# Compact AC servo motor, 400 W

**Who needs it**
- Builders of small automation machines: feeders, indexing tables, pick-and-place axes. They need quick, repeatable moves from a motor that fits the common 60 mm mounting.

**Performance**
- 400 W; 1.3 N m rated, 3.8 N m peak; 3000 rpm rated, 6000 rpm top speed
- Fed by a separate servo drive on single-phase 100 to 120 V
- Rotor inertia at most 0.3 × 10⁻⁴ kg m²
- Built-in position feedback, 20 bits a turn, 5 V serial
- No holding brake

**Shaft load and life**
- 245 N radial at the middle of the shaft end, with 98 N thrust either way
- 20,000 h bearing life at 3000 rpm under that load

**Fits and mates**
- 60 mm square flange, four M4 bolts on a 70 mm circle, pilot 50 h7, 3 mm high
- Plain shaft 14 h6, reaching 30 mm from the flange face
- Power plug, JN8 type: four contacts at 3.2 mm, M2 screws at 22 × 12 mm; earth makes first
- Encoder plug, JN6 type: seven contacts at 2 mm, M2 screws at 16.8 × 8 mm
- Both plugs fit from the same side

**Size and mass**
- At most 110 mm behind the flange face and 50 mm above the shaft axis, without plugs
- At most 1.4 kg

**Environment**
- Continuous rated torque in 40 °C air, bolted to a metal plate
- Insulation class B (130 °C)
- IP67 with plugs fitted, except at the shaft

**Making it**
- 50,000 a year
- We are a small-motor maker. The volume supports dedicated tooling.
- Hand soldering must be done in plain view, never inside a closed housing.

**Design reasoning**

**1. What the numbers ask for**

Rated power is 1.3 N m × 314 rad/s = 408 W. Depths below count rearward from the flange face. With bearing centres at 9.6 and 71.5 mm, the 245 N side load puts 245 × 86.5 / 61.9 = 342 N on the front bearing and 97 N on the rear. Bending at the front journal is 245 N × 24.6 mm on a 15 mm section, or 18 MPa. Even trebled at sharp steps, that is low for C45 steel, which bears about 250 MPa in reversed bending. Stiffness, heat and the encoder decide more than strength does.

**2. A slim rotor, because inertia is capped**

The rotor is 30 mm across and 40 mm long. Taken as solid, that is ½ × 0.21 kg × (15 mm)² = 0.24 × 10⁻⁴ kg m², and rings, collar and disc bring it to about 0.26. A shorter rotor of 36 mm would save length, but inertia grows with the fourth power of diameter: at equal length it doubles, and even at two thirds of the length it is about 0.33.

Ten poles of N48SH magnet sit in two rows on sintered steel cores. A magnet pulls outward with 2.5 g × 13.7 mm × (628 rad/s)² = 13.5 N at 6000 rpm. Over 137 mm² of bond that is 0.1 MPa, so no sleeve takes up the 0.4 mm air gap. Two opposed keys drive the cores and leave the shaft in balance.

**3. One coil per tooth, wound with the core open**

A distributed winding has crossing end turns, which I reckon at 12 mm or more at each end. That would take the body past 110 mm. Coils on twelve single teeth stand out only 3.8 mm.

Ten poles and twelve teeth cog 60 times a turn, every 6°. The magnet rows are therefore set 3° apart.

A closed core offers the winding nozzle a 2 mm slot mouth. Twelve loose segments would open it, but must then be aligned again. Segments on thin hinges open flat to about 7 mm between tooth tips and roll shut in register. Each tooth takes 30 turns of 0.71 mm wire.

Four coils in series make a phase of 0.53 Ω cold, so the hot copper loses 3 × 4.6² × 0.53 × 1.35 = 45 W. I estimate 55 V between leads at 3000 rpm, which gives √3 × 55 × 4.6 / 314 = 1.4 N m before losses.

**4. A tube between two brackets**

A one-piece cast pot needs draft. At 2° over 64.5 mm that is 2.3 mm a side, almost the whole 2.55 mm wall at the stator seat. An extruded 6063-T6 tube has no draft, and both registers and the stator seat are bored in one chucking. Its corner flutes clear the M4 bolt heads.

A380 brackets close the ends on spigots with 0.02 mm play. Aluminium also serves the mass limit: the housing weighs about 0.25 kg, and in steel it would add nearly 0.5 kg and break 1.4 kg.

The core, 55 ± 0.04, is shrunk into a 54.9 JS6 bore, 0.05 to 0.15 tight. At 165 °C the frame grows 0.18 mm, enough to drop over it. At 90 °C in service the loosest pair keeps 0.05 − 55 mm × 11.5 × 10⁻⁶ × 70 K = 0.006 mm. That still gives about 0.7 MPa and some 20 N m of friction, against 3.8 N m. Flattened roughness could eat this grip, so it must be tested hot, and the bore narrowed if the core slips. A spring pin in a keyway clocks the core.

**5. Fix the shaft at the encoder end**

The rear 6001 bearing is fixed; the front 6202 slides. The other way round, shaft and housing would grow apart by 62 mm × 11.5 × 10⁻⁶ × 70 K = 0.05 mm, all of it in the encoder's gap.

A wave washer presses the front outer ring rearward with 110 N, against a 98 N pull on the shaft. Scatter in the parts could leave it only about 69 N, so each motor gets a shim under the washer, picked in steps of 0.05 mm. An O-ring lets that ring slide but not creep round. The rear outer ring is bonded between a shoulder and a circlip.

**6. Twenty bits from an optical disc**

A single magnet on the shaft end gives one wave a turn, which would have to be divided a million times. A glass disc with 1024 lines needs each line divided by 1024: 1,048,576 counts.

The lines run at 14 mm radius, so 0.003 mm of runout costs 0.7 arc minutes. The disc is therefore centred by its track on the turning shaft, not by its bore, and then bonded. Brass sleeves in the moulded holder set the board's height, and with it the 0.6 mm between disc and detector.

**7. Power without leads**

Flying leads need slack, and a hand inside the housing. Instead, a ring-shaped board joins the coils in star, and the power pins are cranked so that their tails land on its rear face. They are soldered from the open rear.

The earth pin stands 0.5 mm taller than the phases. Its pad connects through a brass tag to the rear bracket. The bracket screws carry earth onward to frame and flange, but thread lock can insulate them. One screw in each bracket therefore goes in bare, over a thin toothed washer that bites through the oxide for contact.

**8. Keeping water out**

- Both bracket spigots and the cover have 1 mm O-rings squeezed 25%.
- The power gasket is squeezed 25%, the lid's foam 30%.
- The encoder receptacle is bonded in with epoxy.
- The power receptacle's screws enter through-tapped holes, so they carry thread sealant.

A separate lid lets the encoder lead be plugged in after the cover is on.

**How the pieces are made**

- Brackets: die cast, because the volume pays for the dies; 2° draft outside, 4° inside; seats turned, holes drilled.
- Frame: sawn from extrusion, bored, tapped.
- Core: stamped from 0.5 mm M400-50A and stacked in the die by half-sheared pegs.
- Shaft: turned, milled, ground on its seats.
- Rotor cores: pressed and sintered with ribs that place the magnets.
- Cover, holder, receptacles: moulded in PBT-GF30 round their brass; insulators in the same plastic, without any.
- Lid, balance rings, earth tag: stamped. Power pins: bent wire. Signal pins: headed. Slot liners and lid gasket: die cut. Disc hub: turned. Power gasket: moulded in NBR. Both circuit boards: etched, four layers.
- Bought: bearings, magnets, wire, code disc, LED, detector, dowels, screws, washers, shims, seals.

**Order of assembly**

1. Wind the open core, roll it shut and weld its seam; solder on board and earth tag; impregnate.
2. Lower the hot frame over the stator on a jig that sets the board's depth.
3. Screw on the power receptacle and solder four tails from the rear.
4. Fit the rear bracket with its bearing, then drive the earth screw.
5. Insert the balanced rotor from the front and measure the room left for the washer; then fit the picked shim, washer, O-rings and front bracket.
6. Fit LED holder and hub, centre the disc, fit the board, store the zero.
7. Fit the cover, plug in the lead, close the lid; measure the resistance from earth pin to flange.

Service is limited. Changing the power receptacle means removing the rear end and unsoldering four joints. Drawing the rotor means centring the disc again.

**Check against the brief**

- Rated torque: 1.4 N m less 0.05 for losses; estimate, to be tested.
- Peak torque: estimated 3.83 N m at 13.8 A, a thin margin; to be tested.
- 6000 rpm: the winding's crest voltage is 156 V against a 141 V link on 100 V mains, so the drive must weaken the field; to be tested.
- Inertia: met, about 0.26 of the allowed 0.3 × 10⁻⁴ kg m².
- Feedback: 1024 lines × 1024 steps give 20 bits, but the interpolator and the 5 V serial driver aren't in the model yet and must be laid out. Accuracy is coarser, as decision 6 shows.
- Radial load: met, 54 MPa at the shaft's notches against about 250 MPa.
- Thrust: inward met, 208 N with the washer's share against a quarter of the rear bearing's static 2370 N, the limit for so small a bearing. Outward, bond and circlip carry it, but the shaft isn't sure to stay steady. Without shims, four lengths of ± 0.05 mm can cost the washer 0.2 mm × 85 N/mm = 17 N, two bearings each 0.12 mm narrow another 20 N, and the warm housing's growth 4 N, leaving about 69 N; the shaft may then shift by the rear bearing's end play. Picked to each motor's measured room and its washer's measured force, the shims win back the first two losses to within half a step, 0.025 mm × 85 N/mm = 2 N, and leave 110 − 4 − 2 = 104 N; they cost a seat 0.3 mm deeper and the measuring. The O-ring's drag can take about 12 N of that as the housing warms, and 92 N is less than the pull. Shims picked 0.2 mm thicker must add 17 N; the 6201 proposed below then lasts (6800 / 417)³ / 0.18 = 24,000 h. This must still be tested on a warm motor.
- Bearing life: front met for fatigue: 0.56 × 342 + 1.95 × 110 = 406 N, and (7650 / 406)³ / 0.18 = 37,000 h. Rear missed at its tightest clearance: washer and inward thrust add to 208 N, so 0.56 × 97 + 1.5 × 208 = 366 N, and (5100 / 366)³ / 0.18 = 15,000 h. With more clearance I estimate 24,000 h. This is the price of the preload. The rear bearing must become a 6201, 12 × 32 × 10: 0.56 × 97 + 1.64 × 208 = 395 N, and (6800 / 395)³ / 0.18 = 28,000 h. Its seat, the circlip and the connection board's bore grow with it, and the motor gets about 2 mm longer. The earth tag has still to be worked out: the wider boss pushes it outward by about 2 mm, but its screw's counterbore lies only 0.5 mm inside the spigot that centres the cover. Earth joint, spigot and cover seal must be laid out anew together. Grease life at about 88 °C has also to be worked out, and a longer-lived grade chosen if it falls short of 20,000 h.
- Size: met, 99.1 mm of 110 behind the flange, about 101 mm with the 6201, and 44.3 mm of 50 above the axis.
- Mass: met, about 1.2 of 1.4 kg.
- Mounting, shaft, plugs, no brake: met, with pilot 50 h7, shaft 14 h6, and bolt, contact and screw spacings as asked; both plugs fit from above and earth makes first.
- Temperature: winding estimated at 112 °C, 120 °C at its hottest, against class B's 130 °C; to be tested. The wire's thermal class must still be specified.
- IP67: to be tested, as is the earth path through the one bare screw in each bracket, also after vibration, since its washer is no sure lock. A life may hang on that path, so every motor's earth resistance is measured; the other three screws, with thread lock, keep the bracket tight.
- Soldering: met; every hand joint is made in the open.
- Volume: the tooling suits 50,000 a year; the pace of centring the discs is to be tested.

I have still to draw the 6201, the new earth joint beside it, and the encoder's interpolator and serial driver; the model that follows has the 6001. This holds up its release, because the shaft's life and the feedback hang on it.

design.py (build123d, millimetres) builds the pieces and their assembly, and ends with product, the parts list, where each made piece names the folder of its shop programs. Its other words: bodies: what moves as one, the first standing still; joins: how the copies of a body hold; joints: a tree, each at 0 in the pose drawn; cables: drawn only; order: each copy with the way it comes from, and how far; show: about six seconds of the product at work; stands: false if it is held, hung or bolted down; mounted: what a wall, door or bench holds; in_place: wound, tied or threaded where it sits; carries: the load of its use; yearly: how many are made in a year; spec: the ratings, loads, sizes and flows of such a product; drives: what moves each axis; tools: tool points with their payload; tolerances: datums, sizes and fits that matter, by piece. Part 1 of 2:

FILE: design.py
"""AC servo motor: 400 W, 100 V class, 60 mm flange, 20-bit optical encoder, no brake."""
import math

from build123d import *


# The motor's own frame: z runs rearward from the flange face, y is up, x is to the right as seen from behind.
# A name that ends in _Z is a depth in that frame.

# Mounting face: the 60 mm servo flange, four M4 bolts, pilot 50 h7
SQUARE, FLANGE_T, FLANGE_R = 60, 6.5, 4.5
BOLT_CIRCLE, BOLT_HOLE = 70, 4.5
PILOT_D, PILOT_H, PILOT_LIMITS = 50, 3, (-0.025, 0)
RECESS_D, RECESS_Z, RECESS_LEAD = 28, 1.2, 0.75  # the empty seat of the optional oil seal
SHAFT_HOLE = 18
POCKET_W, POCKET_DEPTH = 6.4, 3.8  # deep enough for a screw's head on a toothed washer

# Body
FRAME_Z, BRACKET_Z, COVER_Z, COVER_END_Z = 7.5, 72, 75, 93.5
RELIEF, RELIEF_R, EDGE_R = 10, 6.5, 2  # the corner flutes that clear the mounting bolts
SCREW_R, BRACKET_SCREW_ANGLE, COVER_SCREW_ANGLE = 31, 32, 58
M3_CLEAR = 3.4
LEAD = 0.3  # lead-in chamfer
FIT, SLIP, PLAY, GLUE = 0.05, 0.03, 0.2, 0.05  # play of a turned spigot, a ground seat, and a moulded or sintered part; a glue line
RING_FIT = 0.005  # both journals (k5) are tight by this
REGISTER_FIT = 0.02  # play of the brackets' spigots (g6) in the frame: they set the shaft square to the flange
SEAT_PLACE = 0.05  # plus or minus, on each length that sets the wave washer's room
SLIDING_SEAT, BONDED_SEAT = 0.01, 0.02  # play of the outer rings: the front one slides (G6), the rear one is bonded (G7)
CAST_DRAFT, CORE_DRAFT, DRAFT = 2, 4, 0.5  # degrees: die castings outside and inside, mouldings
CAST_R = 1  # inside corners of the die castings

# Sealed bearings 6202 and 6001, clearance C3, as (bore, outside, width, inner ring's outside)
FRONT_BEARING, REAR_BEARING = (15, 35, 11, 21.4), (12, 28, 8, 17.1)
FRONT_SEAT, REAR_SEAT = FRONT_BEARING[1] + SLIDING_SEAT, REAR_BEARING[1] + BONDED_SEAT
SPRING_Z, SPRING_H, SPRING_OD, SPRING_ID, SPRING_T, SPRING_FREE = 2.4, 1.7, 34.5, 28, 0.45, 3  # the wave washer keeps the rear bearing seated against a pull on the shaft
SHIM = (34.8, 28, 0.3)  # (outside, bore, thickness) under the wave washer, drawn for parts at their nominal lengths
SHIM_Z = SPRING_Z - SHIM[2]
FRONT_BEARING_Z, REAR_BEARING_Z = SPRING_Z + SPRING_H, 67.5
REAR_SEAT_Z = REAR_BEARING_Z + REAR_BEARING[2]
CREEP_RING, CREEP_RING_Z, CREEP_GROOVE = 34.5, 10.5, 0.85  # an O-ring in the front seat lets the outer ring slide, but not creep round
CIRCLIP_T, CIRCLIP_GROOVE, CIRCLIP_SLOT = 1.2, 29.4, 1.3  # DIN 472, 28
CIRCLIP_LUG, CIRCLIP_BACK, CIRCLIP_EYE, CIRCLIP_GAP = 4.8, 2.9, 2, 5.4

# Inside of the frame and the brackets
FRONT_REGISTER, REAR_REGISTER, SPIGOT_H, SPIGOT_WALL = 54, 55.5, 3.5, 2.6
CORD, GROOVE_W, GROOVE_DEPTH, GROOVE_LAND = 1, 1.4, 0.75, 1  # O-rings
FRONT_BOSS_D, FRONT_BOSS_Z, FRONT_WEB_Z = 39.5, 14.5, 2.5
REAR_BOSS_D, REAR_BOSS_Z, REAR_WEB_Z, REAR_HOLE = 33, 64.8, 73, 22
LAND_D, LAND_Z = 47, 77  # the encoder's seat, and the cover's spigot
PAD_W, PAD_Z = 7, 71.5
EARTH_R, EARTH_ANGLE, EARTH_SEAT_Z, EARTH_COUNTERBORE = 20, 126, 73.5, 6
THREAD_DEPTH, HOLE_DEPTH = 9.5, 11
WINDOW, WINDOW_Z = (14, 8.4, 2), 64.3
STATOR_PIN_Z, KEYWAY = 58.4, (1.7, 0.7)  # a pin in the frame runs in a keyway along the core's seam, and so clocks the stator
STACK_ROOM = 0.6  # the stator is placed by its connection board; the scatter of the core's height goes into this gap before the frame's shoulder

# Stator core: twelve tooth segments that hang together on thin hinges
TEETH, STATOR_D, STATOR_BORE, STACK_Z, STACK_L, SHEET, SHRINK_FIT = 12, 55, 30.8, 20, 40, 0.5, 0.1
STATOR_LIMITS = (-0.04, 0.04)  # the blanking die holds the core's outside within these, so that the warm frame still grips it
TOOTH_W, SHOE_X, YOKE_X, SLOT_MOUTH, SLOT_R = 4.4, 16.3, 24.2, 2, 0.3
SEAM_ANGLE, HINGE_W, HINGE_L = 90, 0.5, 2
SHEAR_W = 0.02  # a sheared joint has no gap; it is drawn as a hairline
DIMPLE_D, DIMPLE_H, DIMPLE_X = 1.2, 0.25, 25.8  # half-sheared pegs lock each layer to the next
END_LAYERS, END_RELIEF, SKIRT_T, SKIRT_H = 3, 0.85, 0.8, 1.4  # the last layers have wider slots and no shoes, so that the insulators' skirts pass behind the liners

# Winding: 30 turns of 0.71 wire on each tooth, laid 9 + 9 + 8 + 4
WIRE_D, ENAMEL_D, WIRE_LAYERS = 0.71, 0.789, 4  # IEC 60317 grade 2, at its largest
LINER_T, LINER_R, LINER_FLAPS, LINER_PLAY = 0.19, 0.3, (5.6, 2), 0.02
SADDLE_H, SADDLE_R, CHEEK_T, INNER_CHEEK, OUTER_CHEEK = 1, 0.9, 0.9, (8.1, 3), (12.6, 4.2)  # a cheek is (wide, high)
REAR_CHEEK_T, LEAD_AT, GUIDE_W, WIRE_PROUD = 2, (24.6, 3.9), 0.75, 0.4
PEG_D, PEG_AT, PEG_PROUD = 1.4, (26.3, -2), 1.4
RING_BOARD_Z, RING_BOARD_D, RING_BOARD_BORE, RING_BOARD_T, COIL_HOLE = 64.6, 54.2, 35, 1.2, 1.05
RING_BOARD_REAR = RING_BOARD_Z + RING_BOARD_T

# Shaft end: 14 h6, plain
SHAFT_D, SHAFT_L, SHAFT_LEAD, STEP_Z, SHAFT_LIMITS = 14, 30, 0.5, 0.5, (-0.011, 0)
CENTRE_D, CENTRE_MOUTH, CENTRE_DEPTH = 1.6, 3.4, 3.5  # DIN 332 A 1.6

# Rotor: 10 poles in two rows
COLLAR_D, CORE_SEAT, NECK_D, TAIL_D, TAIL_Z, TAIL_THREAD, TAIL_HOLE = 19, 16, 14.5, 10, 79.5, 7.5, 9
KEY, KEY_DEPTH, KEY_RISE, KEY_PLAY = (25, 5, 5), 3, 2.3, 0.1  # DIN 6885 A, across both rows
KEY_ANGLES = (0, 180)  # two opposed keys leave the rotor in balance
PIN_D, PIN_L, PIN_WALL, PIN_R, PIN_SUNK, PIN_HOLE = 1.5, 4, 0.3, 3.3, 2.7, (1.6, 1.4)  # ISO 8752, between the tail and the disc's hub, and in the frame
POLES, ROTOR_D, CORE_D, MAGNET_EDGE, SKEW = 10, 30, 25, 1.9, 3
CORE_RIB, CORE_RIB_H = 0.8, 0.5
BALANCE_D, BALANCE_BORE, BALANCE_T, BALANCE_HOLE, BALANCE_CIRCLE, BALANCE_HOLES = 29, 16.2, 1.5, 3.2, 22.6, 10
ROW_L = STACK_L / 2

# Encoder
BOARD_Z, BOARD_D, BOARD_T, DETECTOR, DISC_GAP = 86.5, 46, 1.6, (5, 5, 1.2), 0.6
DISC_D, DISC_BORE, DISC_T, TRACK_R = 32, 12, 1, 14
DISC_SHIFT = 0.1  # the disc is centred by its tracks, not by its bore: it may be pushed this far on the hub
DISC_Z = BOARD_Z - DETECTOR[2] - DISC_GAP - DISC_T
HUB_D, HUB_FLANGE, HUB_FLANGE_T, HUB_WEB_Z, HUB_SCREW_Z, HUB_COUNTERBORE = 14.5, 18, 1.2, 79.8, 82.2, 6
HOLDER_BASE, HOLDER_BORE, HOLDER_WALL, HOLDER_LIP, HOLDER_BOSS = 2, 34, 1.4, 1.2, 4.8
HOLDER_SCREW_R, HOLDER_SCREW_ANGLE = 20.2, 90
DOWEL_D, DOWEL_L, DOWEL_SLOT, DOWEL_LUG = 2.5, 16, 3.1, (5.1, 3)  # two dowels in the rear bracket clock the holder and place the board
DOWEL_SEAT = DOWEL_D - 0.02  # reamed under size: the dowels stay tight in the warm aluminium, above the live connection board
LED_D, LED_RIM, LED_RIM_T, LED_CAN, LED_LENS, LED_Z, LED_BOSS = 4.7, 5.4, 0.4, 3.2, 1, 78.6, (7.6, 5.4)
LEG_D, LEG_PITCH, LEG_R, LEG_DROP, LEG_HOLE = 0.45, 2.54, 20, 0.8, 0.8
SOCKET, SOCKET_AT, PLUG, PLUG_PROUD, PLUG_PITCH = (11.25, 6.1, 2), (-10, 8), (7.6, 6.6, 1.4), 2, 1.5  # Molex Pico-Lock 1.5, five ways
LATCH_X, LATCH, BARB, SIGNAL_LEAD_D = 4.75, (0.5, 4.6), (0.3, 1), 0.7

# Encoder cover and lid
COVER_SQUARE, COVER_WALL, LUG_T, CLEARING_R, BLEND_R = 59.6, 2, 5, 3.5, 0.8
HEAD_X, HEAD_TOP, HEAD_WAIST = (4.8, -26.5), 33, (-24.6, 26)  # the raised block that carries the tower
TOWER_X, TOWER_TOP, TOWER_R = -15.9, 39.3, 2
TOWER_Z, TOWER = 87.1, (21.4, 12.6)
INSERT_PITCH, INSERT_D = (16.8, 8), 3  # JN6 encoder plug: four M2 screws
TOWER_INSERT_L, POWER_INSERT_L = 4, 3
HEAD_SCREW = (0, 29.6)
LID_T, GASKET_T, GASKET_GAP = 1, 1, 0.7  # the stops leave the foam squeezed by 30 %
GASKET_INSET, GASKET_WEB = 0.25, 2.8  # the foam lies on 1.6 of rim or more all the way round
LID_Z = COVER_END_Z + GASKET_GAP
LID_PILOT, LID_PILOT_DEPTH, STOP_D, COVER_SEAL, COVER_BORE = 2.5, 9, 5, 50, LAND_D + 0.35

# Encoder receptacle: JN6, seven pins
SIGNAL_SHROUD, SHROUD_WALL, SHROUD_PIT = (9.6, 7, 5), 0.85, (0.7, 0.4)
SIGNAL_BODY_H, SIGNAL_FLOOR, SIGNAL_EARS, EAR_GAP, LEDGE = 3, 2, (11.4, 3.7), 0.4, 0.9
SIGNAL_PINS = [(x, -1) for x in (3, 1, -1, -3)] + [(x, 0.7) for x in (2, 0, -2)]
SIGNAL_PIN = dict(wire=0.8, tip=0.6, collar=1.2, grip=SIGNAL_FLOOR, length=6.6, tail=1.6)
COLLAR_T = 0.4  # each pin's collar is moulded in

# Power receptacle: JN8, three phases and a leading earth pin
POWER_X, POWER_Z, POWER_BASE, POWER_R = 1.5, 62.6, (26.8, 17, 4.2), 1.8
POWER_SCREW_X, POWER_EAR_R, POWER_COUNTERBORE, POWER_SEAT = 10.6, 5, 5.7, 2
POWER_HOLES, POWER_HOLE_D = (22, 12), 2.1
POWER_SHROUD, POWER_FLOOR, POWER_KEY, POWER_NICK = (14, 6.4, 3.7), 3.2, (1, 0.5), (1.6, 0.4)
POWER_GROOVE, POWER_GROOVE_Y = (15, 1.2, 1), 4.6
POWER_GASKET, POWER_GASKET_W, POWER_GASKET_T, POWER_GASKET_BEAD, POWER_REBATE = (14, 11.8, 2), 1.2, 1, 0.55, 0.75
POWER_SPIGOT_H, POWER_CORING, POWER_CORING_Y = 2.6, (11.6, 3.4, 0.3), -0.4  # the spigot fills the frame's window
POWER_PIN_Y, POWER_PIN_D, POWER_PIN_TOP, EARTH_PIN_TOP = 0.6, 1, 6.5, 7
POWER_PINS = [(x, POWER_PIN_Y) for x in (4.8, 1.6, -1.6, -4.8)]
CRANK_H, CRANK_R, TAIL_DROP, SOLDER_GAP = 1.6, 1.4, 7.2, 0.05  # each pin is cranked inside the moulding, and its tail lies on a pad of the connection board
TAIL_PADS, ANCHOR_HOLE = [(POWER_X + x, SQUARE / 2 - TAIL_DROP + 1) for x, _ in POWER_PINS], 0.8  # a plated hole anchors each phase's pad
CRANK = POWER_PIN_Y + RING_BOARD_REAR + SOLDER_GAP + POWER_PIN_D / 2 - POWER_Z

# Earth tag: a springy strap from the earth pin's pad to the rear bracket
TAG_T, TAG_D, TAG_W, TAG_R, TAG_ARM, TAG_REACH, TAG_COLLAR = 0.6, 5.4, 3, 0.6, 5.8, 9.5, 0.8

# Brass sleeves, moulded in, carry each screw's clamping force past the plastic; (outside, bore, length)
LUG_SLEEVE, LONG_SLEEVE = (4.8, 3.3, LUG_T), (4.8, 3.3, LID_Z - COVER_Z)
POWER_SLEEVE, HOLDER_SLEEVE = (3.6, 2.7, POWER_SEAT), (3.2, 2.2, BOARD_Z - LAND_Z)

# Small bought parts
SOCKET_HEAD, PAN_HEAD = {3: (5.5, 3, 2.5)}, {2: (4, 1.6), 2.5: (4.5, 1.7), 2.9: (5.5, 2.4), 3: (5.6, 2.4)}
FRONT_SCREW_L, REAR_SCREW_L, HUB_SCREW_L, EARTH_SCREW_L, POWER_SCREW_L, HOLDER_SCREW_L, LID_SCREW_L = 12, 10, 8, 6, 6, 16, 9.5
COVER_SCREW_L, LONG_SCREW_L, FLAT_WASHER, LOCK_WASHER = 14, 30, (6, 0.5), (5.6, 1)
TOOTHED_WASHER = (6, 3.2, 0.4)  # (outside, bore, thickness)

UP = (Align.CENTER, Align.CENTER, Align.MIN)
DOWN = (Align.CENTER, Align.CENTER, Align.MAX)


def polar(radius, angle):
    return radius * math.cos(math.radians(angle)), radius * math.sin(math.radians(angle))


def circle_of(radius, count, first=0):
    return [polar(radius, first + 360 * k / count) for k in range(count)]


def turned(point, angle):
    """A corner (x, y, ...) turned about the axis."""
    c, s = polar(1, angle)
    return (point[0] * c - point[1] * s, point[0] * s + point[1] * c, *point[2:])


def lean(height, angle):
    return height * math.tan(math.radians(angle))


BRACKET_SCREWS = circle_of(SCREW_R, 4, BRACKET_SCREW_ANGLE)
BARE_SCREW = BRACKET_SCREWS[1]  # in each bracket this one has no thread lock, and carries the earth
LOCKED_SCREWS = [at for at in BRACKET_SCREWS if at != BARE_SCREW]
COVER_SCREWS = circle_of(SCREW_R, 4, COVER_SCREW_ANGLE)
LONG_SCREW = COVER_SCREWS[1]  # beside the tower there is no lug: this screw takes the lid too
LUG_SCREWS = [at for at in COVER_SCREWS if at != LONG_SCREW]
LID_SCREWS = [BRACKET_SCREWS[k] for k in (0, 2, 3)] + [HEAD_SCREW]
HOLDER_SCREWS = circle_of(HOLDER_SCREW_R, 3, HOLDER_SCREW_ANGLE)
DOWELS = circle_of(HOLDER_SCREW_R, 2)
EARTH_AT, TAG_ANGLE = polar(EARTH_R, EARTH_ANGLE), EARTH_ANGLE - 90
WINDOW_AT, STATOR_PIN_AT = (0, POWER_Z - WINDOW_Z), (-POWER_X, POWER_Z - STATOR_PIN_Z)  # under the power receptacle, from its middle
POWER_SCREWS = [(side * POWER_SCREW_X, 0) for side in (-1, 1)]
TOWER_FACE = Plane((TOWER_X, TOWER_TOP, TOWER_Z - COVER_Z), x_dir=(1, 0, 0), z_dir=(0, 1, 0)).location  # on the cover
LEGS = [(side * LEG_PITCH / 2, -LEG_R) for side in (1, -1)]


def rounded(corners):
    """A face from corners (x, y, radius)."""
    with BuildSketch() as face:
        Polygon(*[corner[:2] for corner in corners], align=None)
        for x, y, radius in corners:
            if radius:
                fillet(face.vertices().sort_by_distance((x, y, 0))[0], radius)
    return face.sketch


def section(points):
    """A half section to revolve about z, from corners (radius, z) or (radius, z, fillet)."""
    with BuildSketch(Plane.XZ) as half:
        add(rounded([(*point, 0)[:3] for point in points]))
    return half.sketch


def drafted(outline, z0, z1, angle=DRAFT):
    """The outline at z0, drawn out to z1 with sides that lean in."""
    way = math.copysign(1, z1 - z0)
    with BuildPart() as prism:
        extrude(Pos(Z=z0) * outline, amount=abs(z1 - z0), dir=(0, 0, way))
        draft(prism.faces() - prism.faces().filter_by(Plane.XY), Plane((0, 0, z0), z_dir=(0, 0, way)), angle)
    return prism.part


def drafted_pin(d, z0, z1, at=(0, 0)):
    """A core pin: d across at its tip z1, wider toward its root z0."""
    root = d / 2 + lean(abs(z1 - z0), DRAFT)
    with BuildPart() as pin:
        revolve(section([(0, z0), (root, z0), (d / 2, z1), (0, z1)]), Axis.Z)
    return Pos(*at) * pin.part


def body_corners(square=SQUARE):
    """The fluted square of frame, brackets and cover; a smaller square keeps an even step all round."""
    half, inset = square / 2, (SQUARE - square) / 2
    flute = half - RELIEF
    corner = [(half, flute, EDGE_R), (flute, flute, RELIEF_R + inset), (flute, half, EDGE_R)]
    return [turned(point, 90 * k) for k in range(4) for point in corner]


def clearing(at, radius):
    """Room for the screw head at this place, open to the flat and the flute beside it."""
    sx, sy = (math.copysign(1, v) for v in at)
    with BuildSketch() as room:
        with Locations((at[0] + sx * (RELIEF - radius), at[1] + sy * (RELIEF - radius))):
            RectangleRounded(2 * RELIEF, 2 * RELIEF, radius)
    return room.sketch


def spigot_section(register, face, way):
    """Outside of a bracket's spigot from the joint face to its end, with O-ring groove and lead-in."""
    r, floor = (register - REGISTER_FIT) / 2, register / 2 - GROOVE_DEPTH
    steps = [(r, 0), (r, GROOVE_LAND), (floor, GROOVE_LAND), (floor, GROOVE_LAND + GROOVE_W), (r, GROOVE_LAND + GROOVE_W), (r, SPIGOT_H - LEAD), (r - LEAD, SPIGOT_H)]
    return [(radius, face + way * along) for radius, along in steps]


# ---------------------------------------------------------------- housing

def flange_outline():
    with BuildSketch() as outline:
        RectangleRounded(SQUARE, SQUARE, FLANGE_R)
    return outline.sketch


def front_coring():
    """The ring-shaped hollow between bearing boss and spigot, as points of a half section."""
    boss, ring, end = FRONT_BOSS_D / 2, FRONT_REGISTER / 2 - SPIGOT_WALL, FRAME_Z + SPIGOT_H
    return [(ring, end), (ring - lean(end - FRONT_WEB_Z, CORE_DRAFT), FRONT_WEB_Z, CAST_R), (boss + lean(FRONT_BOSS_Z - FRONT_WEB_Z, CORE_DRAFT), FRONT_WEB_Z, CAST_R), (boss, FRONT_BOSS_Z)]


def make_front_bracket():
    """z = 0 is the flange face."""
    seat, recess, pilot = FRONT_SEAT / 2, RECESS_D / 2, PILOT_D / 2
    near, far = CREEP_RING_Z - GROOVE_W / 2, CREEP_RING_Z + GROOVE_W / 2
    with BuildPart() as bracket:
        add(drafted(flange_outline(), FLANGE_T, 0, CAST_DRAFT))
        add(drafted(rounded(body_corners()), FLANGE_T, FRAME_Z, CAST_DRAFT))
        Cylinder(pilot, FRAME_Z, align=UP, mode=Mode.SUBTRACT)
        revolve(section([
            (recess + RECESS_LEAD, -PILOT_H), (pilot - LEAD, -PILOT_H), (pilot, LEAD - PILOT_H), (pilot, 0), (pilot, FRAME_Z),
            *spigot_section(FRONT_REGISTER, FRAME_Z, 1), *front_coring(),
            (seat + LEAD, FRONT_BOSS_Z), (seat, FRONT_BOSS_Z - LEAD), (seat, far), (seat + CREEP_GROOVE, far), (seat + CREEP_GROOVE, near), (seat, near),
            (seat, SHIM_Z), (SHAFT_HOLE / 2, SHIM_Z), (SHAFT_HOLE / 2, RECESS_Z), (recess, RECESS_Z), (recess, RECESS_LEAD - PILOT_H)]), Axis.Z)
        with BuildSketch():
            for k, at in enumerate(BRACKET_SCREWS):
                with Locations(Location(at, 90 * k)), Locations((POCKET_W / 2, 0)):
                    SlotCenterToCenter(POCKET_W, POCKET_W)
        extrude(amount=POCKET_DEPTH, mode=Mode.SUBTRACT)
        with Locations(*BRACKET_SCREWS):
            Hole(M3_CLEAR / 2)
        with PolarLocations(BOLT_CIRCLE / 2, 4, 45):
            Hole(BOLT_HOLE / 2)
            Cone(BOLT_HOLE / 2 + LEAD, BOLT_HOLE / 2, LEAD, align=UP, mode=Mode.SUBTRACT)
    return bracket.part


def frame_bore():
    """From the front end to the rear end: front register, stator seat, rear register."""
    length, shoulder = BRACKET_Z - FRAME_Z, STACK_Z - STACK_ROOM - FRAME_Z
    front, seat, rear, step = FRONT_REGISTER / 2, (STATOR_D - SHRINK_FIT) / 2, REAR_REGISTER / 2, length - SPIGOT_H - 0.5
    return [(front + LEAD, 0), (front, 0.8), (front, shoulder), (seat, shoulder), (seat, step - 0.8), (rear, step), (rear, length - 0.8), (rear + LEAD, length)]


def make_frame():
    """z = 0 is the front end."""
    length = BRACKET_Z - FRAME_Z
    top = Plane((POWER_X, SQUARE / 2, POWER_Z - FRAME_Z), x_dir=(1, 0, 0), z_dir=(0, 1, 0))
    with BuildPart() as frame:
        extrude(rounded(body_corners()), amount=length, dir=(0, 0, 1))
        revolve(section([(0, 0), *frame_bore(), (0, length)]), Axis.Z, mode=Mode.SUBTRACT)
        with Locations(*BRACKET_SCREWS):
            Cylinder(3 / 2, THREAD_DEPTH, align=UP, mode=Mode.SUBTRACT)
            Cylinder(2.5 / 2, HOLE_DEPTH, align=UP, mode=Mode.SUBTRACT)
        with Locations(*[(*at, length) for at in BRACKET_SCREWS + COVER_SCREWS]):
            Cylinder(3 / 2, THREAD_DEPTH, align=DOWN, mode=Mode.SUBTRACT)
            Cylinder(2.5 / 2, HOLE_DEPTH, align=DOWN, mode=Mode.SUBTRACT)
        with BuildSketch(top), Locations(WINDOW_AT):
            RectangleRounded(*WINDOW)
        with BuildSketch(top):
            with Locations(*POWER_SCREWS):
                Circle(2.5 / 2)  # tapped through the wall
            with Locations(STATOR_PIN_AT):
                Circle(PIN_D / 2)
        extrude(amount=-RELIEF, mode=Mode.SUBTRACT)
    return frame.part


def rear_coring():
    """The ring-shaped hollow between spigot and bearing boss, as points of a half section."""
    boss, ring, web, tip = REAR_BOSS_D / 2, REAR_REGISTER / 2 - SPIGOT_WALL, REAR_WEB_Z - BRACKET_Z, REAR_BOSS_Z - BRACKET_Z
    return [(ring, -SPIGOT_H), (ring - lean(web + SPIGOT_H, CORE_DRAFT), web, CAST_R), (boss + lean(web - tip, CORE_DRAFT), web, CAST_R), (boss, tip)]


def rear_pads():
    """Broad ribs across the hollow, under the three encoder screws and the earth screw."""
    inner, outer = REAR_BOSS_D / 2 - 1, REAR_REGISTER / 2 - SPIGOT_WALL + 0.5
    with BuildPart() as pads:
        with BuildSketch(Plane.XY.offset(REAR_WEB_Z - BRACKET_Z)):
            for x, y in HOLDER_SCREWS + [EARTH_AT]:
                with PolarLocations((inner + outer) / 2, 1, math.degrees(math.atan2(y, x))):
                    Rectangle(outer - inner, PAD_W)
        extrude(amount=PAD_Z - REAR_WEB_Z, taper=CORE_DRAFT)
    return pads.part


def make_rear_bracket():
    """z = 0 is the joint face toward the frame."""
    rim, land, tip, floor = (z - BRACKET_Z for z in (COVER_Z, LAND_Z, REAR_BOSS_Z, REAR_SEAT_Z))
    seat, groove, hole, clip = REAR_SEAT / 2, CIRCLIP_GROOVE / 2, REAR_HOLE / 2, REAR_BEARING_Z - BRACKET_Z
    spigot, inside = (LAND_D - FIT) / 2, REAR_REGISTER / 2 - 1
    with BuildPart() as bracket:
        add(drafted(rounded(body_corners()), 0, rim, CAST_DRAFT))
        Cylinder(inside, rim, align=UP, mode=Mode.SUBTRACT)
        revolve(section([
            (hole + LEAD, land), (spigot - LEAD, land), (spigot, land - LEAD), (spigot, rim), (inside, rim), (inside, 0),
            *spigot_section(REAR_REGISTER, 0, -1), *rear_coring(),
            (seat + LEAD, tip), (seat, tip + LEAD), (seat, clip - CIRCLIP_SLOT), (groove, clip - CIRCLIP_SLOT), (groove, clip), (seat, clip),
            (seat, floor), (hole, floor), (hole, land - LEAD)]), Axis.Z)
        add(rear_pads())
        with Locations(*BRACKET_SCREWS, *COVER_SCREWS):
            Hole(M3_CLEAR / 2)
        with Locations(*HOLDER_SCREWS):
            Hole(2 / 2)
        with Locations(*DOWELS):
            Hole(DOWEL_SEAT / 2)
        with Locations((*EARTH_AT, land)):
            CounterBoreHole(M3_CLEAR / 2, EARTH_COUNTERBORE / 2, LAND_Z - EARTH_SEAT_Z)
    return bracket.part


# ---------------------------------------------------------------- encoder cover

def cover_outline(pockets=False, notches=False, head=False):
    """The cover's section: pockets clear the bracket screws' heads, notches reach the lug screws, the head carries the tower."""
    (near, far), (waist_x, waist_y), shoulder = HEAD_X, HEAD_WAIST, COVER_SQUARE / 2 - RELIEF
    with BuildSketch() as outline:
        add(rounded(body_corners(COVER_SQUARE)))
        for at in BRACKET_SCREWS * pockets + LUG_SCREWS * notches:
            add(clearing(at, CLEARING_R), mode=Mode.SUBTRACT)
        if head:
            add(rounded([(near, shoulder - 2, 0), (near, HEAD_TOP, 0.6), (far, HEAD_TOP, 0.6), (far, waist_y + 5, 3), (waist_x, waist_y, 3),
                         (waist_x, shoulder, 2.5), (waist_x - 3, shoulder, 0), (waist_x - 3, shoulder - 2, 0)]))
        fillet(sharp_corners(outline), BLEND_R)
    return outline.sketch


def sharp_corners(sketch):
    """The vertices at which an outline has a kink."""
    def heading(edge, vertex):
        return edge.tangent_at(0 if (edge.position_at(0) - Vector(vertex)).length < 1e-4 else 1)
    corners = []
    for vertex in sketch.vertices():
        a, b = [heading(e, vertex) for e in sketch.edges() if any((Vector(v) - Vector(vertex)).length < 1e-4 for v in e.vertices())]
        if abs(a.dot(b)) < 0.99:
            corners.append(vertex)
    return corners


def lid_outline():
    return cover_outline(notches=True, head=True)


def cover_inside(inset, head=True):
    """An outline this far inside the cover's rim, pockets and notches, which passes inside every screw. Hollow and gasket both follow it."""
    half, top, tip = COVER_SQUARE / 2 - inset, HEAD_TOP - inset, (CLEARING_R - inset) / 2
    far, near = (v - CLEARING_R - inset for v in BRACKET_SCREWS[0])
    corner = [(half, near, tip), (far, near, CLEARING_R + inset), (far, far, CLEARING_R - inset), (near, far, CLEARING_R + inset), (near, half, tip)]
    corners = [turned(point, 90 * k) for k in range(4) for point in corner]
    if head:
        corners[5:8] = [(HEAD_SCREW[0], half, 0), (HEAD_SCREW[0], top, 0), (HEAD_X[1] + 1.4 * inset, top, tip), (-far, far + inset, CLEARING_R)]
    with BuildSketch() as outline:
        add(rounded(corners))
        with Locations(HEAD_SCREW), Locations((0, STOP_D)):
            SlotCenterToCenter(2 * STOP_D, STOP_D + 2 * inset, rotation=90, mode=Mode.SUBTRACT)
        fillet(sharp_corners(outline), tip / 2)
    return outline.sketch


def lower_room():
    return cover_inside(COVER_WALL + PLAY, head=False)


def upper_room():
    return drafted(cover_inside(COVER_WALL), COVER_END_Z - COVER_Z, LUG_T + COVER_WALL)


def signal_outline(play=0, ear_gap=0):
    with BuildSketch() as outline:
        RectangleRounded(SIGNAL_SHROUD[0] + 2 * play, SIGNAL_SHROUD[1] + 2 * play, 0.4)
        Rectangle(SIGNAL_EARS[0] + 2 * ear_gap, SIGNAL_EARS[1] + 2 * play)
    return outline.sketch


def make_encoder_cover():
    """z = 0 is the face toward the rear bracket."""
    length, top = COVER_END_Z - COVER_Z, Plane(TOWER_FACE)
    foot = Plane((TOWER_X, HEAD_TOP - 0.6, (LUG_T + length) / 2), x_dir=(1, 0, 0), z_dir=(0, 1, 0))
    seal = COVER_SEAL / 2 + CORD / 2
    with BuildPart() as cover:
        add(drafted(cover_outline(pockets=True), LUG_T, 0))
        add(drafted(lid_outline(), LUG_T, length))
        with BuildSketch(foot):
            RectangleRounded(TOWER[0] + 0.14, length - LUG_T - 0.1, 1)
        with BuildSketch(top):
            RectangleRounded(*TOWER, TOWER_R)
        loft(ruled=True)
        add(upper_room(), mode=Mode.SUBTRACT)
        add(drafted(lower_room(), LUG_T + COVER_WALL, COVER_WALL), mode=Mode.SUBTRACT)
        revolve(section([(0, 0), (COVER_BORE / 2 + LEAD, 0), (COVER_BORE / 2 + 0.02, LEAD), (COVER_BORE / 2, COVER_WALL), (0, COVER_WALL)]), Axis.Z, mode=Mode.SUBTRACT)
        revolve(section([(seal - GROOVE_W / 2 - 0.05, 0), (seal + GROOVE_W / 2 + 0.05, 0), (seal + GROOVE_W / 2, GROOVE_DEPTH), (seal - GROOVE_W / 2, GROOVE_DEPTH)]), Axis.Z, mode=Mode.SUBTRACT)
        with Locations(*[(*at, length) for at in LID_SCREWS]):
            Cone(STOP_D / 2, STOP_D / 2 - 0.05, GASKET_GAP, align=UP)  # the lid stops on these and on the long sleeve, with its gasket squeezed
        with Locations(*LUG_SCREWS):
            Cylinder(LUG_SLEEVE[0] / 2, LUG_T, align=UP, mode=Mode.SUBTRACT)
        with Locations(LONG_SCREW):
            Hole(LONG_SLEEVE[0] / 2)
        for at in LID_SCREWS:
            add(drafted_pin(LID_PILOT - 0.1, length + GASKET_GAP, length - LID_PILOT_DEPTH, at), mode=Mode.SUBTRACT)
        add(top * drafted(signal_outline(PLAY / 2, EAR_GAP), 0, -SIGNAL_BODY_H), mode=Mode.SUBTRACT)
        with BuildSketch(top):
            RectangleRounded(SIGNAL_SHROUD[0] - 2 * LEDGE, SIGNAL_SHROUD[1] - 2 * LEDGE, 1)
        extrude(amount=HEAD_TOP - COVER_WALL - 0.5 - TOWER_TOP, taper=DRAFT, mode=Mode.SUBTRACT)
        with Locations(top), GridLocations(*INSERT_PITCH, 2, 2):
            Cylinder(INSERT_D / 2, TOWER_INSERT_L, align=DOWN, mode=Mode.SUBTRACT)
    return cover.part


def make_lid():
    with BuildPart() as lid:
        with BuildSketch():
            add(lid_outline())
            with Locations(*LID_SCREWS, LONG_SCREW):
                Circle(M3_CLEAR / 2, mode=Mode.SUBTRACT)
        extrude(amount=LID_T)
    return lid.part


def make_lid_gasket():
    """A closed, self-adhesive band on the lid."""
    with BuildPart() as gasket:
        with BuildSketch():
            add(cover_inside(GASKET_INSET))
            add(cover_inside(GASKET_INSET + GASKET_WEB), mode=Mode.SUBTRACT)
        extrude(amount=GASKET_T)
    return gasket.part


# ---------------------------------------------------------------- receptacles

def make_encoder_receptacle():
    """z = 0 is the underside, on the ledge in the tower; +y is toward the shaft end."""
    width, depth, height = SIGNAL_SHROUD
    inside = (width / 2 - SHROUD_WALL, depth / 2 - SHROUD_WALL)
    with BuildPart() as receptacle:
        extrude(signal_outline(), amount=SIGNAL_BODY_H, taper=DRAFT)
        with BuildSketch(Plane.XY.offset(SIGNAL_BODY_H)):
            RectangleRounded(width - 0.06, depth - 0.06, 0.37)
        extrude(amount=height, taper=DRAFT)
        keyed = [(inside[0], -inside[1], 0.2), (inside[0], inside[1] - 1, 0), (inside[0] - 1, inside[1], 0)]  # two bevelled corners key the plug
        mouth = rounded(keyed + [(-x, y, r) for x, y, r in reversed(keyed)])
        extrude(Pos(Z=SIGNAL_BODY_H + height) * mouth, amount=SIGNAL_BODY_H + height - SIGNAL_FLOOR, dir=(0, 0, -1), taper=DRAFT, mode=Mode.SUBTRACT)
        with Locations(*[(side * inside[0], inside[1], SIGNAL_BODY_H + height) for side in (-1, 1)]):
            Cylinder(SHROUD_PIT[0] / 2, SHROUD_PIT[1], align=DOWN, mode=Mode.SUBTRACT)
        add(signal_contacts(), mode=Mode.SUBTRACT)
    return receptacle.part


def make_power_receptacle():
    """z = 0 lies on the frame; +y is toward the shaft end."""
    width, depth, high = POWER_BASE
    rim = high + POWER_SHROUD[2]
    with BuildPart() as receptacle:
        with BuildSketch() as base:
            RectangleRounded(width, depth, POWER_R)
            with Locations(*POWER_SCREWS):
                Circle(POWER_EAR_R)
            fillet(sharp_corners(base), 0.6)
        extrude(amount=high, taper=DRAFT)
        with BuildSketch(Plane.XY.offset(high)):
            RectangleRounded(*POWER_SHROUD[:2], 0.6)
        extrude(amount=POWER_SHROUD[2], taper=DRAFT)
        with BuildSketch(Plane.XY.offset(rim)):
            RectangleRounded(POWER_SHROUD[0] - 2 * SHROUD_WALL, POWER_SHROUD[1] - 2 * SHROUD_WALL, 0.3)
            with Locations((0, SHROUD_WALL - POWER_SHROUD[1] / 2)):
                Rectangle(POWER_KEY[0], 2 * POWER_KEY[1], mode=Mode.SUBTRACT)  # keys the plug
        extrude(amount=POWER_FLOOR - rim, taper=DRAFT, mode=Mode.SUBTRACT)
        with BuildSketch(Plane.XY.offset(high)):
            with GridLocations(0, 2 * POWER_GROOVE_Y, 1, 2):
                SlotOverall(*POWER_GROOVE[:2])
        extrude(amount=-POWER_GROOVE[2], taper=DRAFT, mode=Mode.SUBTRACT)
        with Locations((0, POWER_SHROUD[1] / 2, rim)):
            Box(POWER_NICK[0], 3 * SHROUD_WALL, POWER_NICK[1], align=DOWN, mode=Mode.SUBTRACT)
        extrude(power_gasket_outline(POWER_GASKET_W + 0.15), amount=POWER_REBATE, taper=DRAFT, mode=Mode.SUBTRACT)
        with BuildSketch(Plane.XY.offset(POWER_REBATE)), Locations(WINDOW_AT):
            RectangleRounded(WINDOW[0] - PLAY, WINDOW[1] - PLAY, WINDOW[2] - PLAY / 2)
        extrude(amount=-POWER_REBATE - POWER_SPIGOT_H, taper=DRAFT)
        chamfer(receptacle.edges().group_by(Axis.Z)[0], LEAD)
        with BuildSketch(Plane.XY.offset(-POWER_SPIGOT_H)), Locations((0, POWER_CORING_Y)):
            RectangleRounded(*POWER_CORING[:2], 1)
        extrude(amount=POWER_SPIGOT_H + POWER_CORING[2], taper=DRAFT, mode=Mode.SUBTRACT)
        add(drafted_pin(PIN_D + 3 * PLAY, 0, 2 * POWER_REBATE, STATOR_PIN_AT), mode=Mode.SUBTRACT)
        with Locations((0, 0, high)), Locations(*POWER_SCREWS):
            CounterBoreHole(POWER_SLEEVE[0] / 2, POWER_COUNTERBORE / 2, high - POWER_SEAT)
        with GridLocations(*POWER_HOLES, 2, 2):
            Hole(POWER_HOLE_D / 2)
            Cylinder(INSERT_D / 2, POWER_INSERT_L, align=UP, mode=Mode.SUBTRACT)  # the plug's screws find their nuts below
        add(power_contacts(), mode=Mode.SUBTRACT)
    return receptacle.part


def power_gasket_outline(beyond):
    length, width, radius = POWER_GASKET
    with BuildSketch() as outline:
        RectangleRounded(length + 2 * beyond, width + 2 * beyond, radius + beyond)
    return outline.sketch


def make_power_gasket():
    with BuildPart() as gasket:
        with BuildSketch():
            add(power_gasket_outline(POWER_GASKET_W))
            add(power_gasket_outline(0), mode=Mode.SUBTRACT)
        extrude(amount=POWER_GASKET_T)
        fillet(gasket.edges().group_by(Axis.Z)[-1], POWER_GASKET_BEAD)
    return gasket.part


def pin_section(wire, tip, collar, grip, length, tail):
    """A contact pin: the solder tail below z = 0, the collar in the middle of the receptacle's floor, the contact above."""
    r, low, high = wire / 2, (grip - COLLAR_T) / 2, (grip + COLLAR_T) / 2
    return [(0, -tail), (r, -tail), (r, low), (collar / 2, low), (collar / 2, high), (r, high), (tip / 2, grip), (tip / 2, length - tip / 2), (tip / 4, length), (0, length)]


def make_signal_pin():
    with BuildPart() as pin:
        revolve(section(pin_section(**SIGNAL_PIN)), Axis.Z)
    return pin.part


def cranked_pin(top):
    """z = 0 lies on the frame; the contact stands on the z axis, the tail behind it."""
    with BuildPart() as pin:
        with BuildLine(Plane.YZ) as path:
            FilletPolyline((0, top), (0, CRANK_H), (-CRANK, CRANK_H), (-CRANK, -TAIL_DROP), radius=CRANK_R)
        with BuildSketch(Plane.XY.offset(top)):
            Circle(POWER_PIN_D / 2)
        sweep(path=path.line)
        ends = pin.faces().filter_by(Plane.XY)
        chamfer(ends.edges(), POWER_PIN_D / 4)
    return pin.part


def make_power_pin():
    return cranked_pin(POWER_PIN_TOP)


def make_earth_pin():
    return cranked_pin(EARTH_PIN_TOP)


def power_contacts():
    return [Pos(*at) * pin for at, pin in zip(POWER_PINS, 3 * [make_power_pin()] + [make_earth_pin()])]


def signal_contacts():
    return [Pos(*at) * make_signal_pin() for at in SIGNAL_PINS]


def make_earth_tag():
    """z = 0 bears on the rear bracket's pad, with the screw on the z axis; the foot, toward +x, lies on the connection board."""
    foot, bend = PAD_Z - RING_BOARD_REAR, TAG_R + TAG_T
    with BuildPart() as tag:
        with BuildSketch(Plane.XZ):
            add(rounded([(0, 0, 0), (TAG_ARM, 0, bend), (TAG_ARM, foot - TAG_T, TAG_R), (TAG_REACH, foot - TAG_T, 0), (TAG_REACH, foot, 0),
                         (TAG_ARM - TAG_T, foot, bend), (TAG_ARM - TAG_T, TAG_T, TAG_R), (0, TAG_T, 0)]))
        extrude(amount=TAG_W / 2, both=True)
        Cylinder(TAG_D / 2, TAG_T, align=UP)
        Cylinder((3 + TAG_T) / 2, TAG_T + TAG_COLLAR, align=UP)
        Hole(3 / 2)
    return tag.part


# ---------------------------------------------------------------- stator

HALF_PITCH = 180 / TEETH
SLOT_ANGLES = [SEAM_ANGLE - 2 * HALF_PITCH * k for k in range(TEETH)]
TOOTH_ANGLES = [angle - HALF_PITCH for angle in SLOT_ANGLES]
PAIR_ANGLES = SLOT_ANGLES[1::2]  # the slots that lie between the two coils of a pair
PAIR_LEADS = [turned((LEAD_AT[0], -side * LEAD_AT[1]), side * HALF_PITCH) for side in (1, -1)]
HINGE_X = STATOR_D / 2 - HINGE_W


def slot_corners(wider=0):
    """One slot about +x, from inside the bore round to inside the bore."""
    inside, flank, yoke = STATOR_BORE / 2 - 1, TOOTH_W / 2 - wider, YOKE_X + wider
    c, s = polar(1, HALF_PITCH)
    shoe = [(inside, -SLOT_MOUTH / 2, 0), ((SHOE_X - SLOT_MOUTH / 2 * s) / c, -SLOT_MOUTH / 2, 0), turned((SHOE_X, flank, SLOT_R), -HALF_PITCH)]
    side = ([turned((inside, flank, 0), -HALF_PITCH)] if wider else shoe) + [turned((yoke, flank, SLOT_R), -HALF_PITCH)]
    return side + [(yoke / c, 0, 0)] + [(x, -y, r) for x, y, r in reversed(side)]


def lamination(wider):
    """One layer of the core. The die lances each joint up to a hinge, and the seam right through, and presses them flat again; the pegs point to -z."""
    with BuildPart() as layer:
        with BuildSketch():
            Circle(STATOR_D / 2)
            Circle(STATOR_BORE / 2, mode=Mode.SUBTRACT)
            with PolarLocations(0, TEETH, SEAM_ANGLE):
                add(rounded(slot_corners(wider)), mode=Mode.SUBTRACT)
                Rectangle(HINGE_X, SHEAR_W, align=(Align.MIN, Align.CENTER), mode=Mode.SUBTRACT)
            with Locations(*[Location(polar(HINGE_X, angle), angle) for angle in SLOT_ANGLES[1:]]):
                Rectangle(SHEAR_W, HINGE_L, align=(Align.MAX, Align.MIN), mode=Mode.SUBTRACT)
            with PolarLocations(STATOR_D / 2, 1, SEAM_ANGLE):
                Rectangle(2 * KEYWAY[1], KEYWAY[0], mode=Mode.SUBTRACT)
        extrude(amount=SHEET)
        with PolarLocations(DIMPLE_X, TEETH, TOOTH_ANGLES[0]):
            Cylinder(DIMPLE_D / 2, DIMPLE_H, align=DOWN)
            with Locations((0, 0, SHEET)):
                Cylinder(DIMPLE_D / 2, DIMPLE_H, align=DOWN, mode=Mode.SUBTRACT)
    return layer.part


def make_lamination():
    return lamination(0)


def make_end_lamination():
    return lamination(END_RELIEF)


def beside_middle(x, gap):
    """How far from its tooth's middle, at x, a line lies that keeps this gap to the middle of the slot."""
    return lean(x, HALF_PITCH) - gap / math.cos(math.radians(HALF_PITCH))


def liner_corners():
    """The liner's outer face on the +y flank of the tooth along +x, from the long flap round the coil to the short one."""
    inner, outer = [(x, beside_middle(x, LINER_PLAY)) for x in (SHOE_X, YOKE_X)]
    long, short = [(x + dx, y + dy) for (x, y), (dx, dy) in zip((inner, outer), (polar(LINER_FLAPS[0], HALF_PITCH), polar(-LINER_FLAPS[1], HALF_PITCH)))]
    return [long, inner, (SHOE_X, TOOTH_W / 2), (YOKE_X, TOOTH_W / 2), outer, short]


def make_slot_liner():
    """It wraps one side of a coil; its flaps are folded shut after winding, and part the phases."""
    with BuildPart() as liner:
        with BuildSketch():
            with BuildLine():
                FilletPolyline(*liner_corners(), radius=LINER_R + LINER_T)
                offset(amount=LINER_T, side=Side.RIGHT)
            make_face()
        extrude(amount=STACK_L, dir=(0, 0, 1))
    return liner.part


def tooth_insulator(thick, high):
    """The end cap of the tooth along +x, with an outer cheek of this size; z = 0 lies on the stack, and the skirts grip the tooth."""
    inner, outer, flank = SHOE_X + LINER_T, YOKE_X - LINER_T, TOOTH_W / 2
    near, far = INNER_CHEEK[0] / 2 - 0.15, OUTER_CHEEK[0] / 2 - 0.15
    skirt = rounded([(SHOE_X, near, 0), (SHOE_X - SKIRT_T, near, 0), (SHOE_X - SKIRT_T, flank - SKIRT_T, SLOT_R), (YOKE_X + SKIRT_T, flank - SKIRT_T, SLOT_R),
                     (YOKE_X + SKIRT_T, far, 0), (YOKE_X, far, 0), (YOKE_X, flank, SLOT_R), (SHOE_X, flank, SLOT_R)])
    with BuildPart() as cap:
        with Locations(((inner + outer) / 2, 0)):
            Box(outer - inner + 1, TOOTH_W + 2 * LINER_T, SADDLE_H, align=UP)
        fillet(cap.edges().filter_by(Axis.X).group_by(Axis.Z)[-1], SADDLE_R)
        with BuildSketch(), Locations((inner - CHEEK_T / 2, 0)):
            RectangleRounded(CHEEK_T, INNER_CHEEK[0], 0.3)
        extrude(amount=INNER_CHEEK[1], taper=DRAFT)
        with BuildSketch(), Locations((outer + thick / 2, 0)):
            RectangleRounded(thick, OUTER_CHEEK[0], 0.3)
        extrude(amount=high, taper=DRAFT)
        with BuildSketch():
            add(skirt)
            mirror(about=Plane.XZ)
        extrude(amount=SKIRT_H, dir=(0, 0, -1))
    return cap.part


def make_front_insulator():
    return tooth_insulator(CHEEK_T, OUTER_CHEEK[1])


def make_rear_insulator():
    """The connection board lies on its outer cheek. Two slots hold a coil's end upright; the peg finds the board before the wires do."""
    seat = RING_BOARD_Z - STACK_Z - STACK_L
    tip, r = seat + RING_BOARD_T + PEG_PROUD, PEG_D / 2
    with BuildPart() as cap:
        add(tooth_insulator(REAR_CHEEK_T, seat))
        with BuildSketch(Plane.XY.offset(SADDLE_H)), Locations(*[(LEAD_AT[0] - GUIDE_W, side * LEAD_AT[1]) for side in (-1, 1)]):
            SlotCenterToCenter(2 * GUIDE_W, GUIDE_W)
        extrude(amount=seat, mode=Mode.SUBTRACT)
        with BuildPart(mode=Mode.PRIVATE) as peg:
            revolve(section([(0, 0), (r + lean(seat, DRAFT), 0), (r, seat), (r - 0.02, tip - r), (r / 2, tip), (0, tip)]), Axis.Z)
        with Locations(PEG_AT):
            add(peg.part)
    return cap.part


def tooth_winding():
    """The turns on the tooth along +x, nested in layers; z = 0 is the middle of the stack."""
    inner, outer, eye = SHOE_X + LINER_T + LINER_PLAY / 2, YOKE_X - LINER_T - LINER_PLAY / 2, TOOTH_W / 2 + LINER_T
    full, gap = eye + ENAMEL_D * (1 + (WIRE_LAYERS - 1) * math.sqrt(3) / 2), LINER_T + 2 * LINER_PLAY
    knee = (full - beside_middle(0, gap)) / lean(1, HALF_PITCH)
    turns = rounded([(inner, eye, LINER_R), (outer, eye, LINER_R), (outer, full, LINER_R), (knee, full, 0), (inner, beside_middle(inner, gap), LINER_R)])
    with BuildPart() as winding:
        with BuildSketch(Plane.YZ, mode=Mode.PRIVATE) as course:
            RectangleRounded(2 * eye, STACK_L + 2 * SADDLE_H, SADDLE_R)
        sweep(turns, path=Pos(X=inner) * course.sketch.wire())
    return winding.part


def make_coil():
    """Two neighbouring teeth are wound with one wire, in opposite senses; the slot between them lies along +x."""
    low, top = STACK_L / 2 + SADDLE_H + WIRE_D, RING_BOARD_REAR + WIRE_PROUD - STACK_Z - STACK_L / 2
    with BuildPart() as coil:
        with PolarLocations(0, 2, -HALF_PITCH, 4 * HALF_PITCH):
            add(tooth_winding())
        with BuildSketch(Plane.XZ), Locations((YOKE_X - 1, low)):
            Circle(WIRE_D / 2)
        extrude(amount=LEAD_AT[1] - 1, both=True)
        for side, end in zip((1, -1), PAIR_LEADS):
            root = turned((YOKE_X - 1, -side * LEAD_AT[1]), side * HALF_PITCH)
            with BuildLine() as lead:
                FilletPolyline((*root, low), (*end, low), (*end, top), radius=0.6 * WIRE_D)
            with BuildSketch(Plane.XY.offset(top)), Locations(end):
                Circle(WIRE_D / 2)
            sweep(path=lead.line)
    return coil.part

def make_connection_board():
    with BuildPart() as board:
        with BuildSketch():
            Circle(RING_BOARD_D / 2)
            Circle(RING_BOARD_BORE / 2, mode=Mode.SUBTRACT)
            with PolarLocations(0, TEETH, TOOTH_ANGLES[0]), Locations((PEG_AT[0] + PEG_D, PEG_AT[1])):
                SlotCenterToCenter(2 * PEG_D, PEG_D + PLAY, mode=Mode.SUBTRACT)
            with Locations(*[turned(end, angle) for angle in PAIR_ANGLES for end in PAIR_LEADS]):
                Circle(COIL_HOLE / 2, mode=Mode.SUBTRACT)
            with Locations(*TAIL_PADS[:3]):
                Circle(ANCHOR_HOLE / 2, mode=Mode.SUBTRACT)
        extrude(amount=RING_BOARD_T)
    return board.part


# ---------------------------------------------------------------- rotor

SHAFT_STEPS = [  # (diameter, from, to), from the output end to the encoder's tail
    (SHAFT_D, -SHAFT_L, STEP_Z),
    (FRONT_BEARING[0] + RING_FIT, STEP_Z, FRONT_BEARING_Z + FRONT_BEARING[2]),
    (COLLAR_D, FRONT_BEARING_Z + FRONT_BEARING[2], STACK_Z - BALANCE_T),
    (CORE_SEAT - SLIP, STACK_Z - BALANCE_T, STACK_Z + STACK_L + BALANCE_T + 0.5),
    (NECK_D, STACK_Z + STACK_L + BALANCE_T + 0.5, REAR_BEARING_Z),
    (REAR_BEARING[0] + RING_FIT, REAR_BEARING_Z, REAR_SEAT_Z - 0.2),
    (TAIL_D - SLIP, REAR_SEAT_Z - 0.2, TAIL_Z)]
KEY_FLOORS = [Plane((*polar(CORE_SEAT / 2 - KEY_DEPTH, angle), STACK_Z + ROW_L), x_dir=(0, 0, 1), z_dir=(*polar(1, angle), 0)) for angle in KEY_ANGLES]


def shaft_section():
    """The outside of the shaft, each step with a chamfer on the side that its part comes from."""
    points = []
    for k, (d, start, end) in enumerate(SHAFT_STEPS):
        front = (SHAFT_LEAD, LEAD, 0, 0, 0, 0, 0)[k]
        rear = (0, 0, 0, LEAD, 0, LEAD, LEAD)[k]
        points += [(d / 2 - front, start), (d / 2, start + front)] if front else [(d / 2, start)]
        points += [(d / 2, end - rear), (d / 2 - rear, end)] if rear else [(d / 2, end)]
    return points


def make_shaft():
    """z = 0 lies in the flange face."""
    cone = (CENTRE_MOUTH - CENTRE_D) / 2 / math.tan(math.radians(30))
    with BuildPart() as shaft:
        revolve(section([(0, CENTRE_DEPTH - SHAFT_L), (CENTRE_D / 2, CENTRE_DEPTH - SHAFT_L), (CENTRE_D / 2, cone - SHAFT_L), (CENTRE_MOUTH / 2, -SHAFT_L),
                         *shaft_section(), (0, TAIL_Z)]), Axis.Z)
        with Locations((0, 0, TAIL_Z)):
            Cylinder(3 / 2, TAIL_THREAD, align=DOWN, mode=Mode.SUBTRACT)
            Cylinder(2.5 / 2, TAIL_HOLE, align=DOWN, mode=Mode.SUBTRACT)
        with Locations((PIN_R, 0, TAIL_Z)):
            Cylinder(PIN_D / 2, PIN_SUNK, align=DOWN, mode=Mode.SUBTRACT)
        with BuildSketch(*KEY_FLOORS):
            SlotOverall(*KEY[:2])
        extrude(amount=KEY[2], mode=Mode.SUBTRACT)
    return shaft.part


def core_outline():
    with BuildSketch() as outline:
        Circle(CORE_D / 2)
        with PolarLocations(CORE_D / 2, POLES, 180 / POLES - SKEW / 2):
            RectangleRounded(2 * CORE_RIB_H, CORE_RIB, 0.2)  # the ribs place the magnets
    return outline.sketch


def core_keyways():
    with BuildSketch() as keyways:
        RectangleRounded(CORE_SEAT + 2 * KEY_RISE, KEY[1] + KEY_PLAY, LEAD)
    return keyways.sketch


def make_rotor_core():
    """The poles stand half the skew off the keyways, so that a second core, turned over, gives the whole skew."""
    with BuildPart() as core:
        extrude(core_outline(), amount=ROW_L)
        Hole(CORE_SEAT / 2)
        chamfer([e for e in core.edges().filter_by(GeomType.CIRCLE) if abs(e.radius - CORE_SEAT / 2) < 0.01], LEAD)
        extrude(core_keyways(), amount=ROW_L, mode=Mode.SUBTRACT)
    return core.part


def make_magnet():
    """A pole about +x: thinner at the edges than in the middle, against cogging."""
    seat = CORE_D / 2 + GLUE
    half = 180 / POLES - math.degrees((CORE_RIB + PLAY) / 2 / seat)
    with BuildPart() as magnet:
        with BuildSketch():
            with BuildLine():
                ThreePointArc(polar(seat, half), (seat, 0), polar(seat, -half))
                Line(polar(seat, -half), polar(seat + MAGNET_EDGE, -half))
                ThreePointArc(polar(seat + MAGNET_EDGE, -half), (ROTOR_D / 2, 0), polar(seat + MAGNET_EDGE, half))
                Line(polar(seat + MAGNET_EDGE, half), polar(seat, half))
            make_face()
        extrude(amount=ROW_L - 2 * GLUE, dir=(0, 0, 1))
    return magnet.part


def make_balance_ring():
    with BuildPart() as ring:
        with BuildSketch():
            Circle(BALANCE_D / 2)
            Circle(BALANCE_BORE / 2, mode=Mode.SUBTRACT)
            with PolarLocations(BALANCE_CIRCLE / 2, BALANCE_HOLES):
                Circle(BALANCE_HOLE / 2, mode=Mode.SUBTRACT)  # for balancing putty
        extrude(amount=BALANCE_T)
    return ring.part


# ---------------------------------------------------------------- encoder

def hub_section():
    """(outside from the bearing to the rear, inside from the rear to the bearing); z = 0 bears on the rear bearing's inner ring."""
    web, screw, disc = (z - REAR_SEAT_Z for z in (HUB_WEB_Z, HUB_SCREW_Z, DISC_Z))
    pilot, end = DISC_BORE / 2 - DISC_SHIFT, disc + DISC_T
    outside = [(HUB_D / 2, 0), (HUB_D / 2, disc - HUB_FLANGE_T), (HUB_FLANGE / 2, disc - HUB_FLANGE_T), (HUB_FLANGE / 2, disc), (pilot, disc), (pilot, end - LEAD), (pilot - LEAD, end)]
    inside = [(HUB_COUNTERBORE / 2, end), (HUB_COUNTERBORE / 2, screw), (M3_CLEAR / 2, screw), (M3_CLEAR / 2, web), (TAIL_D / 2, web), (TAIL_D / 2, LEAD), (TAIL_D / 2 + LEAD, 0)]
    return outside, inside


def make_disc_hub():
    outside, inside = hub_section()
    with BuildPart() as hub:
        revolve(section(outside + inside), Axis.Z)
        with Locations((PIN_R, 0, HUB_WEB_Z - REAR_SEAT_Z)):
            Cylinder(PIN_HOLE[0] / 2, PIN_HOLE[1], align=UP, mode=Mode.SUBTRACT)
    return hub.part


def make_code_disc():
    with BuildPart() as disc:
        Cylinder(DISC_D / 2, DISC_T, align=UP)
        Hole(DISC_BORE / 2)
    return disc.part


def led_pocket():
    """Room under the holder for the LED's rim and legs."""
    with BuildSketch() as pocket:
        with Locations((0, -TRACK_R - LED_RIM / 2)):
            SlotCenterToCenter(LED_RIM, LED_RIM + 0.2, rotation=90)
    return drafted(pocket.sketch, 0, LED_Z + LED_RIM_T - LAND_Z)


def make_encoder_holder():
    """z = 0 lies on the rear bracket's land."""
    height, bore, pilot = BOARD_Z - LAND_Z, HOLDER_BORE / 2, (REAR_HOLE - PLAY) / 2
    slope, led = lean(height, 2 * DRAFT), (0, -TRACK_R)
    with BuildPart() as holder:
        revolve(section([(pilot - HOLDER_LIP, -HOLDER_LIP), (pilot - LEAD, -HOLDER_LIP), (pilot, LEAD - HOLDER_LIP), (pilot, 0), (bore + HOLDER_WALL + slope, 0),
                         (bore + HOLDER_WALL, height), (bore + slope, height), (bore, HOLDER_BASE), (pilot - HOLDER_LIP + 0.05, HOLDER_BASE)]), Axis.Z)
        with BuildSketch():
            with Locations(*HOLDER_SCREWS):
                Circle(HOLDER_BOSS / 2 + slope)
        extrude(amount=height, taper=2 * DRAFT)
        with BuildSketch():
            with Locations(led):
                Circle(LED_BOSS[0] / 2)
        extrude(amount=LED_BOSS[1], taper=DRAFT)
        with BuildSketch(), Locations(*DOWELS):
            Circle(DOWEL_LUG[0] / 2)
        extrude(amount=DOWEL_LUG[1], taper=DRAFT)
        with Locations(*HOLDER_SCREWS):
            Hole(HOLDER_SLEEVE[0] / 2)
        for at in DOWELS:
            add(drafted_pin(DOWEL_D + PLAY, DOWEL_LUG[1], 0, at), mode=Mode.SUBTRACT)
        add(drafted_pin(LED_D + PLAY, LED_BOSS[1], 0, led), mode=Mode.SUBTRACT)
        add(led_pocket(), mode=Mode.SUBTRACT)
    return holder.part
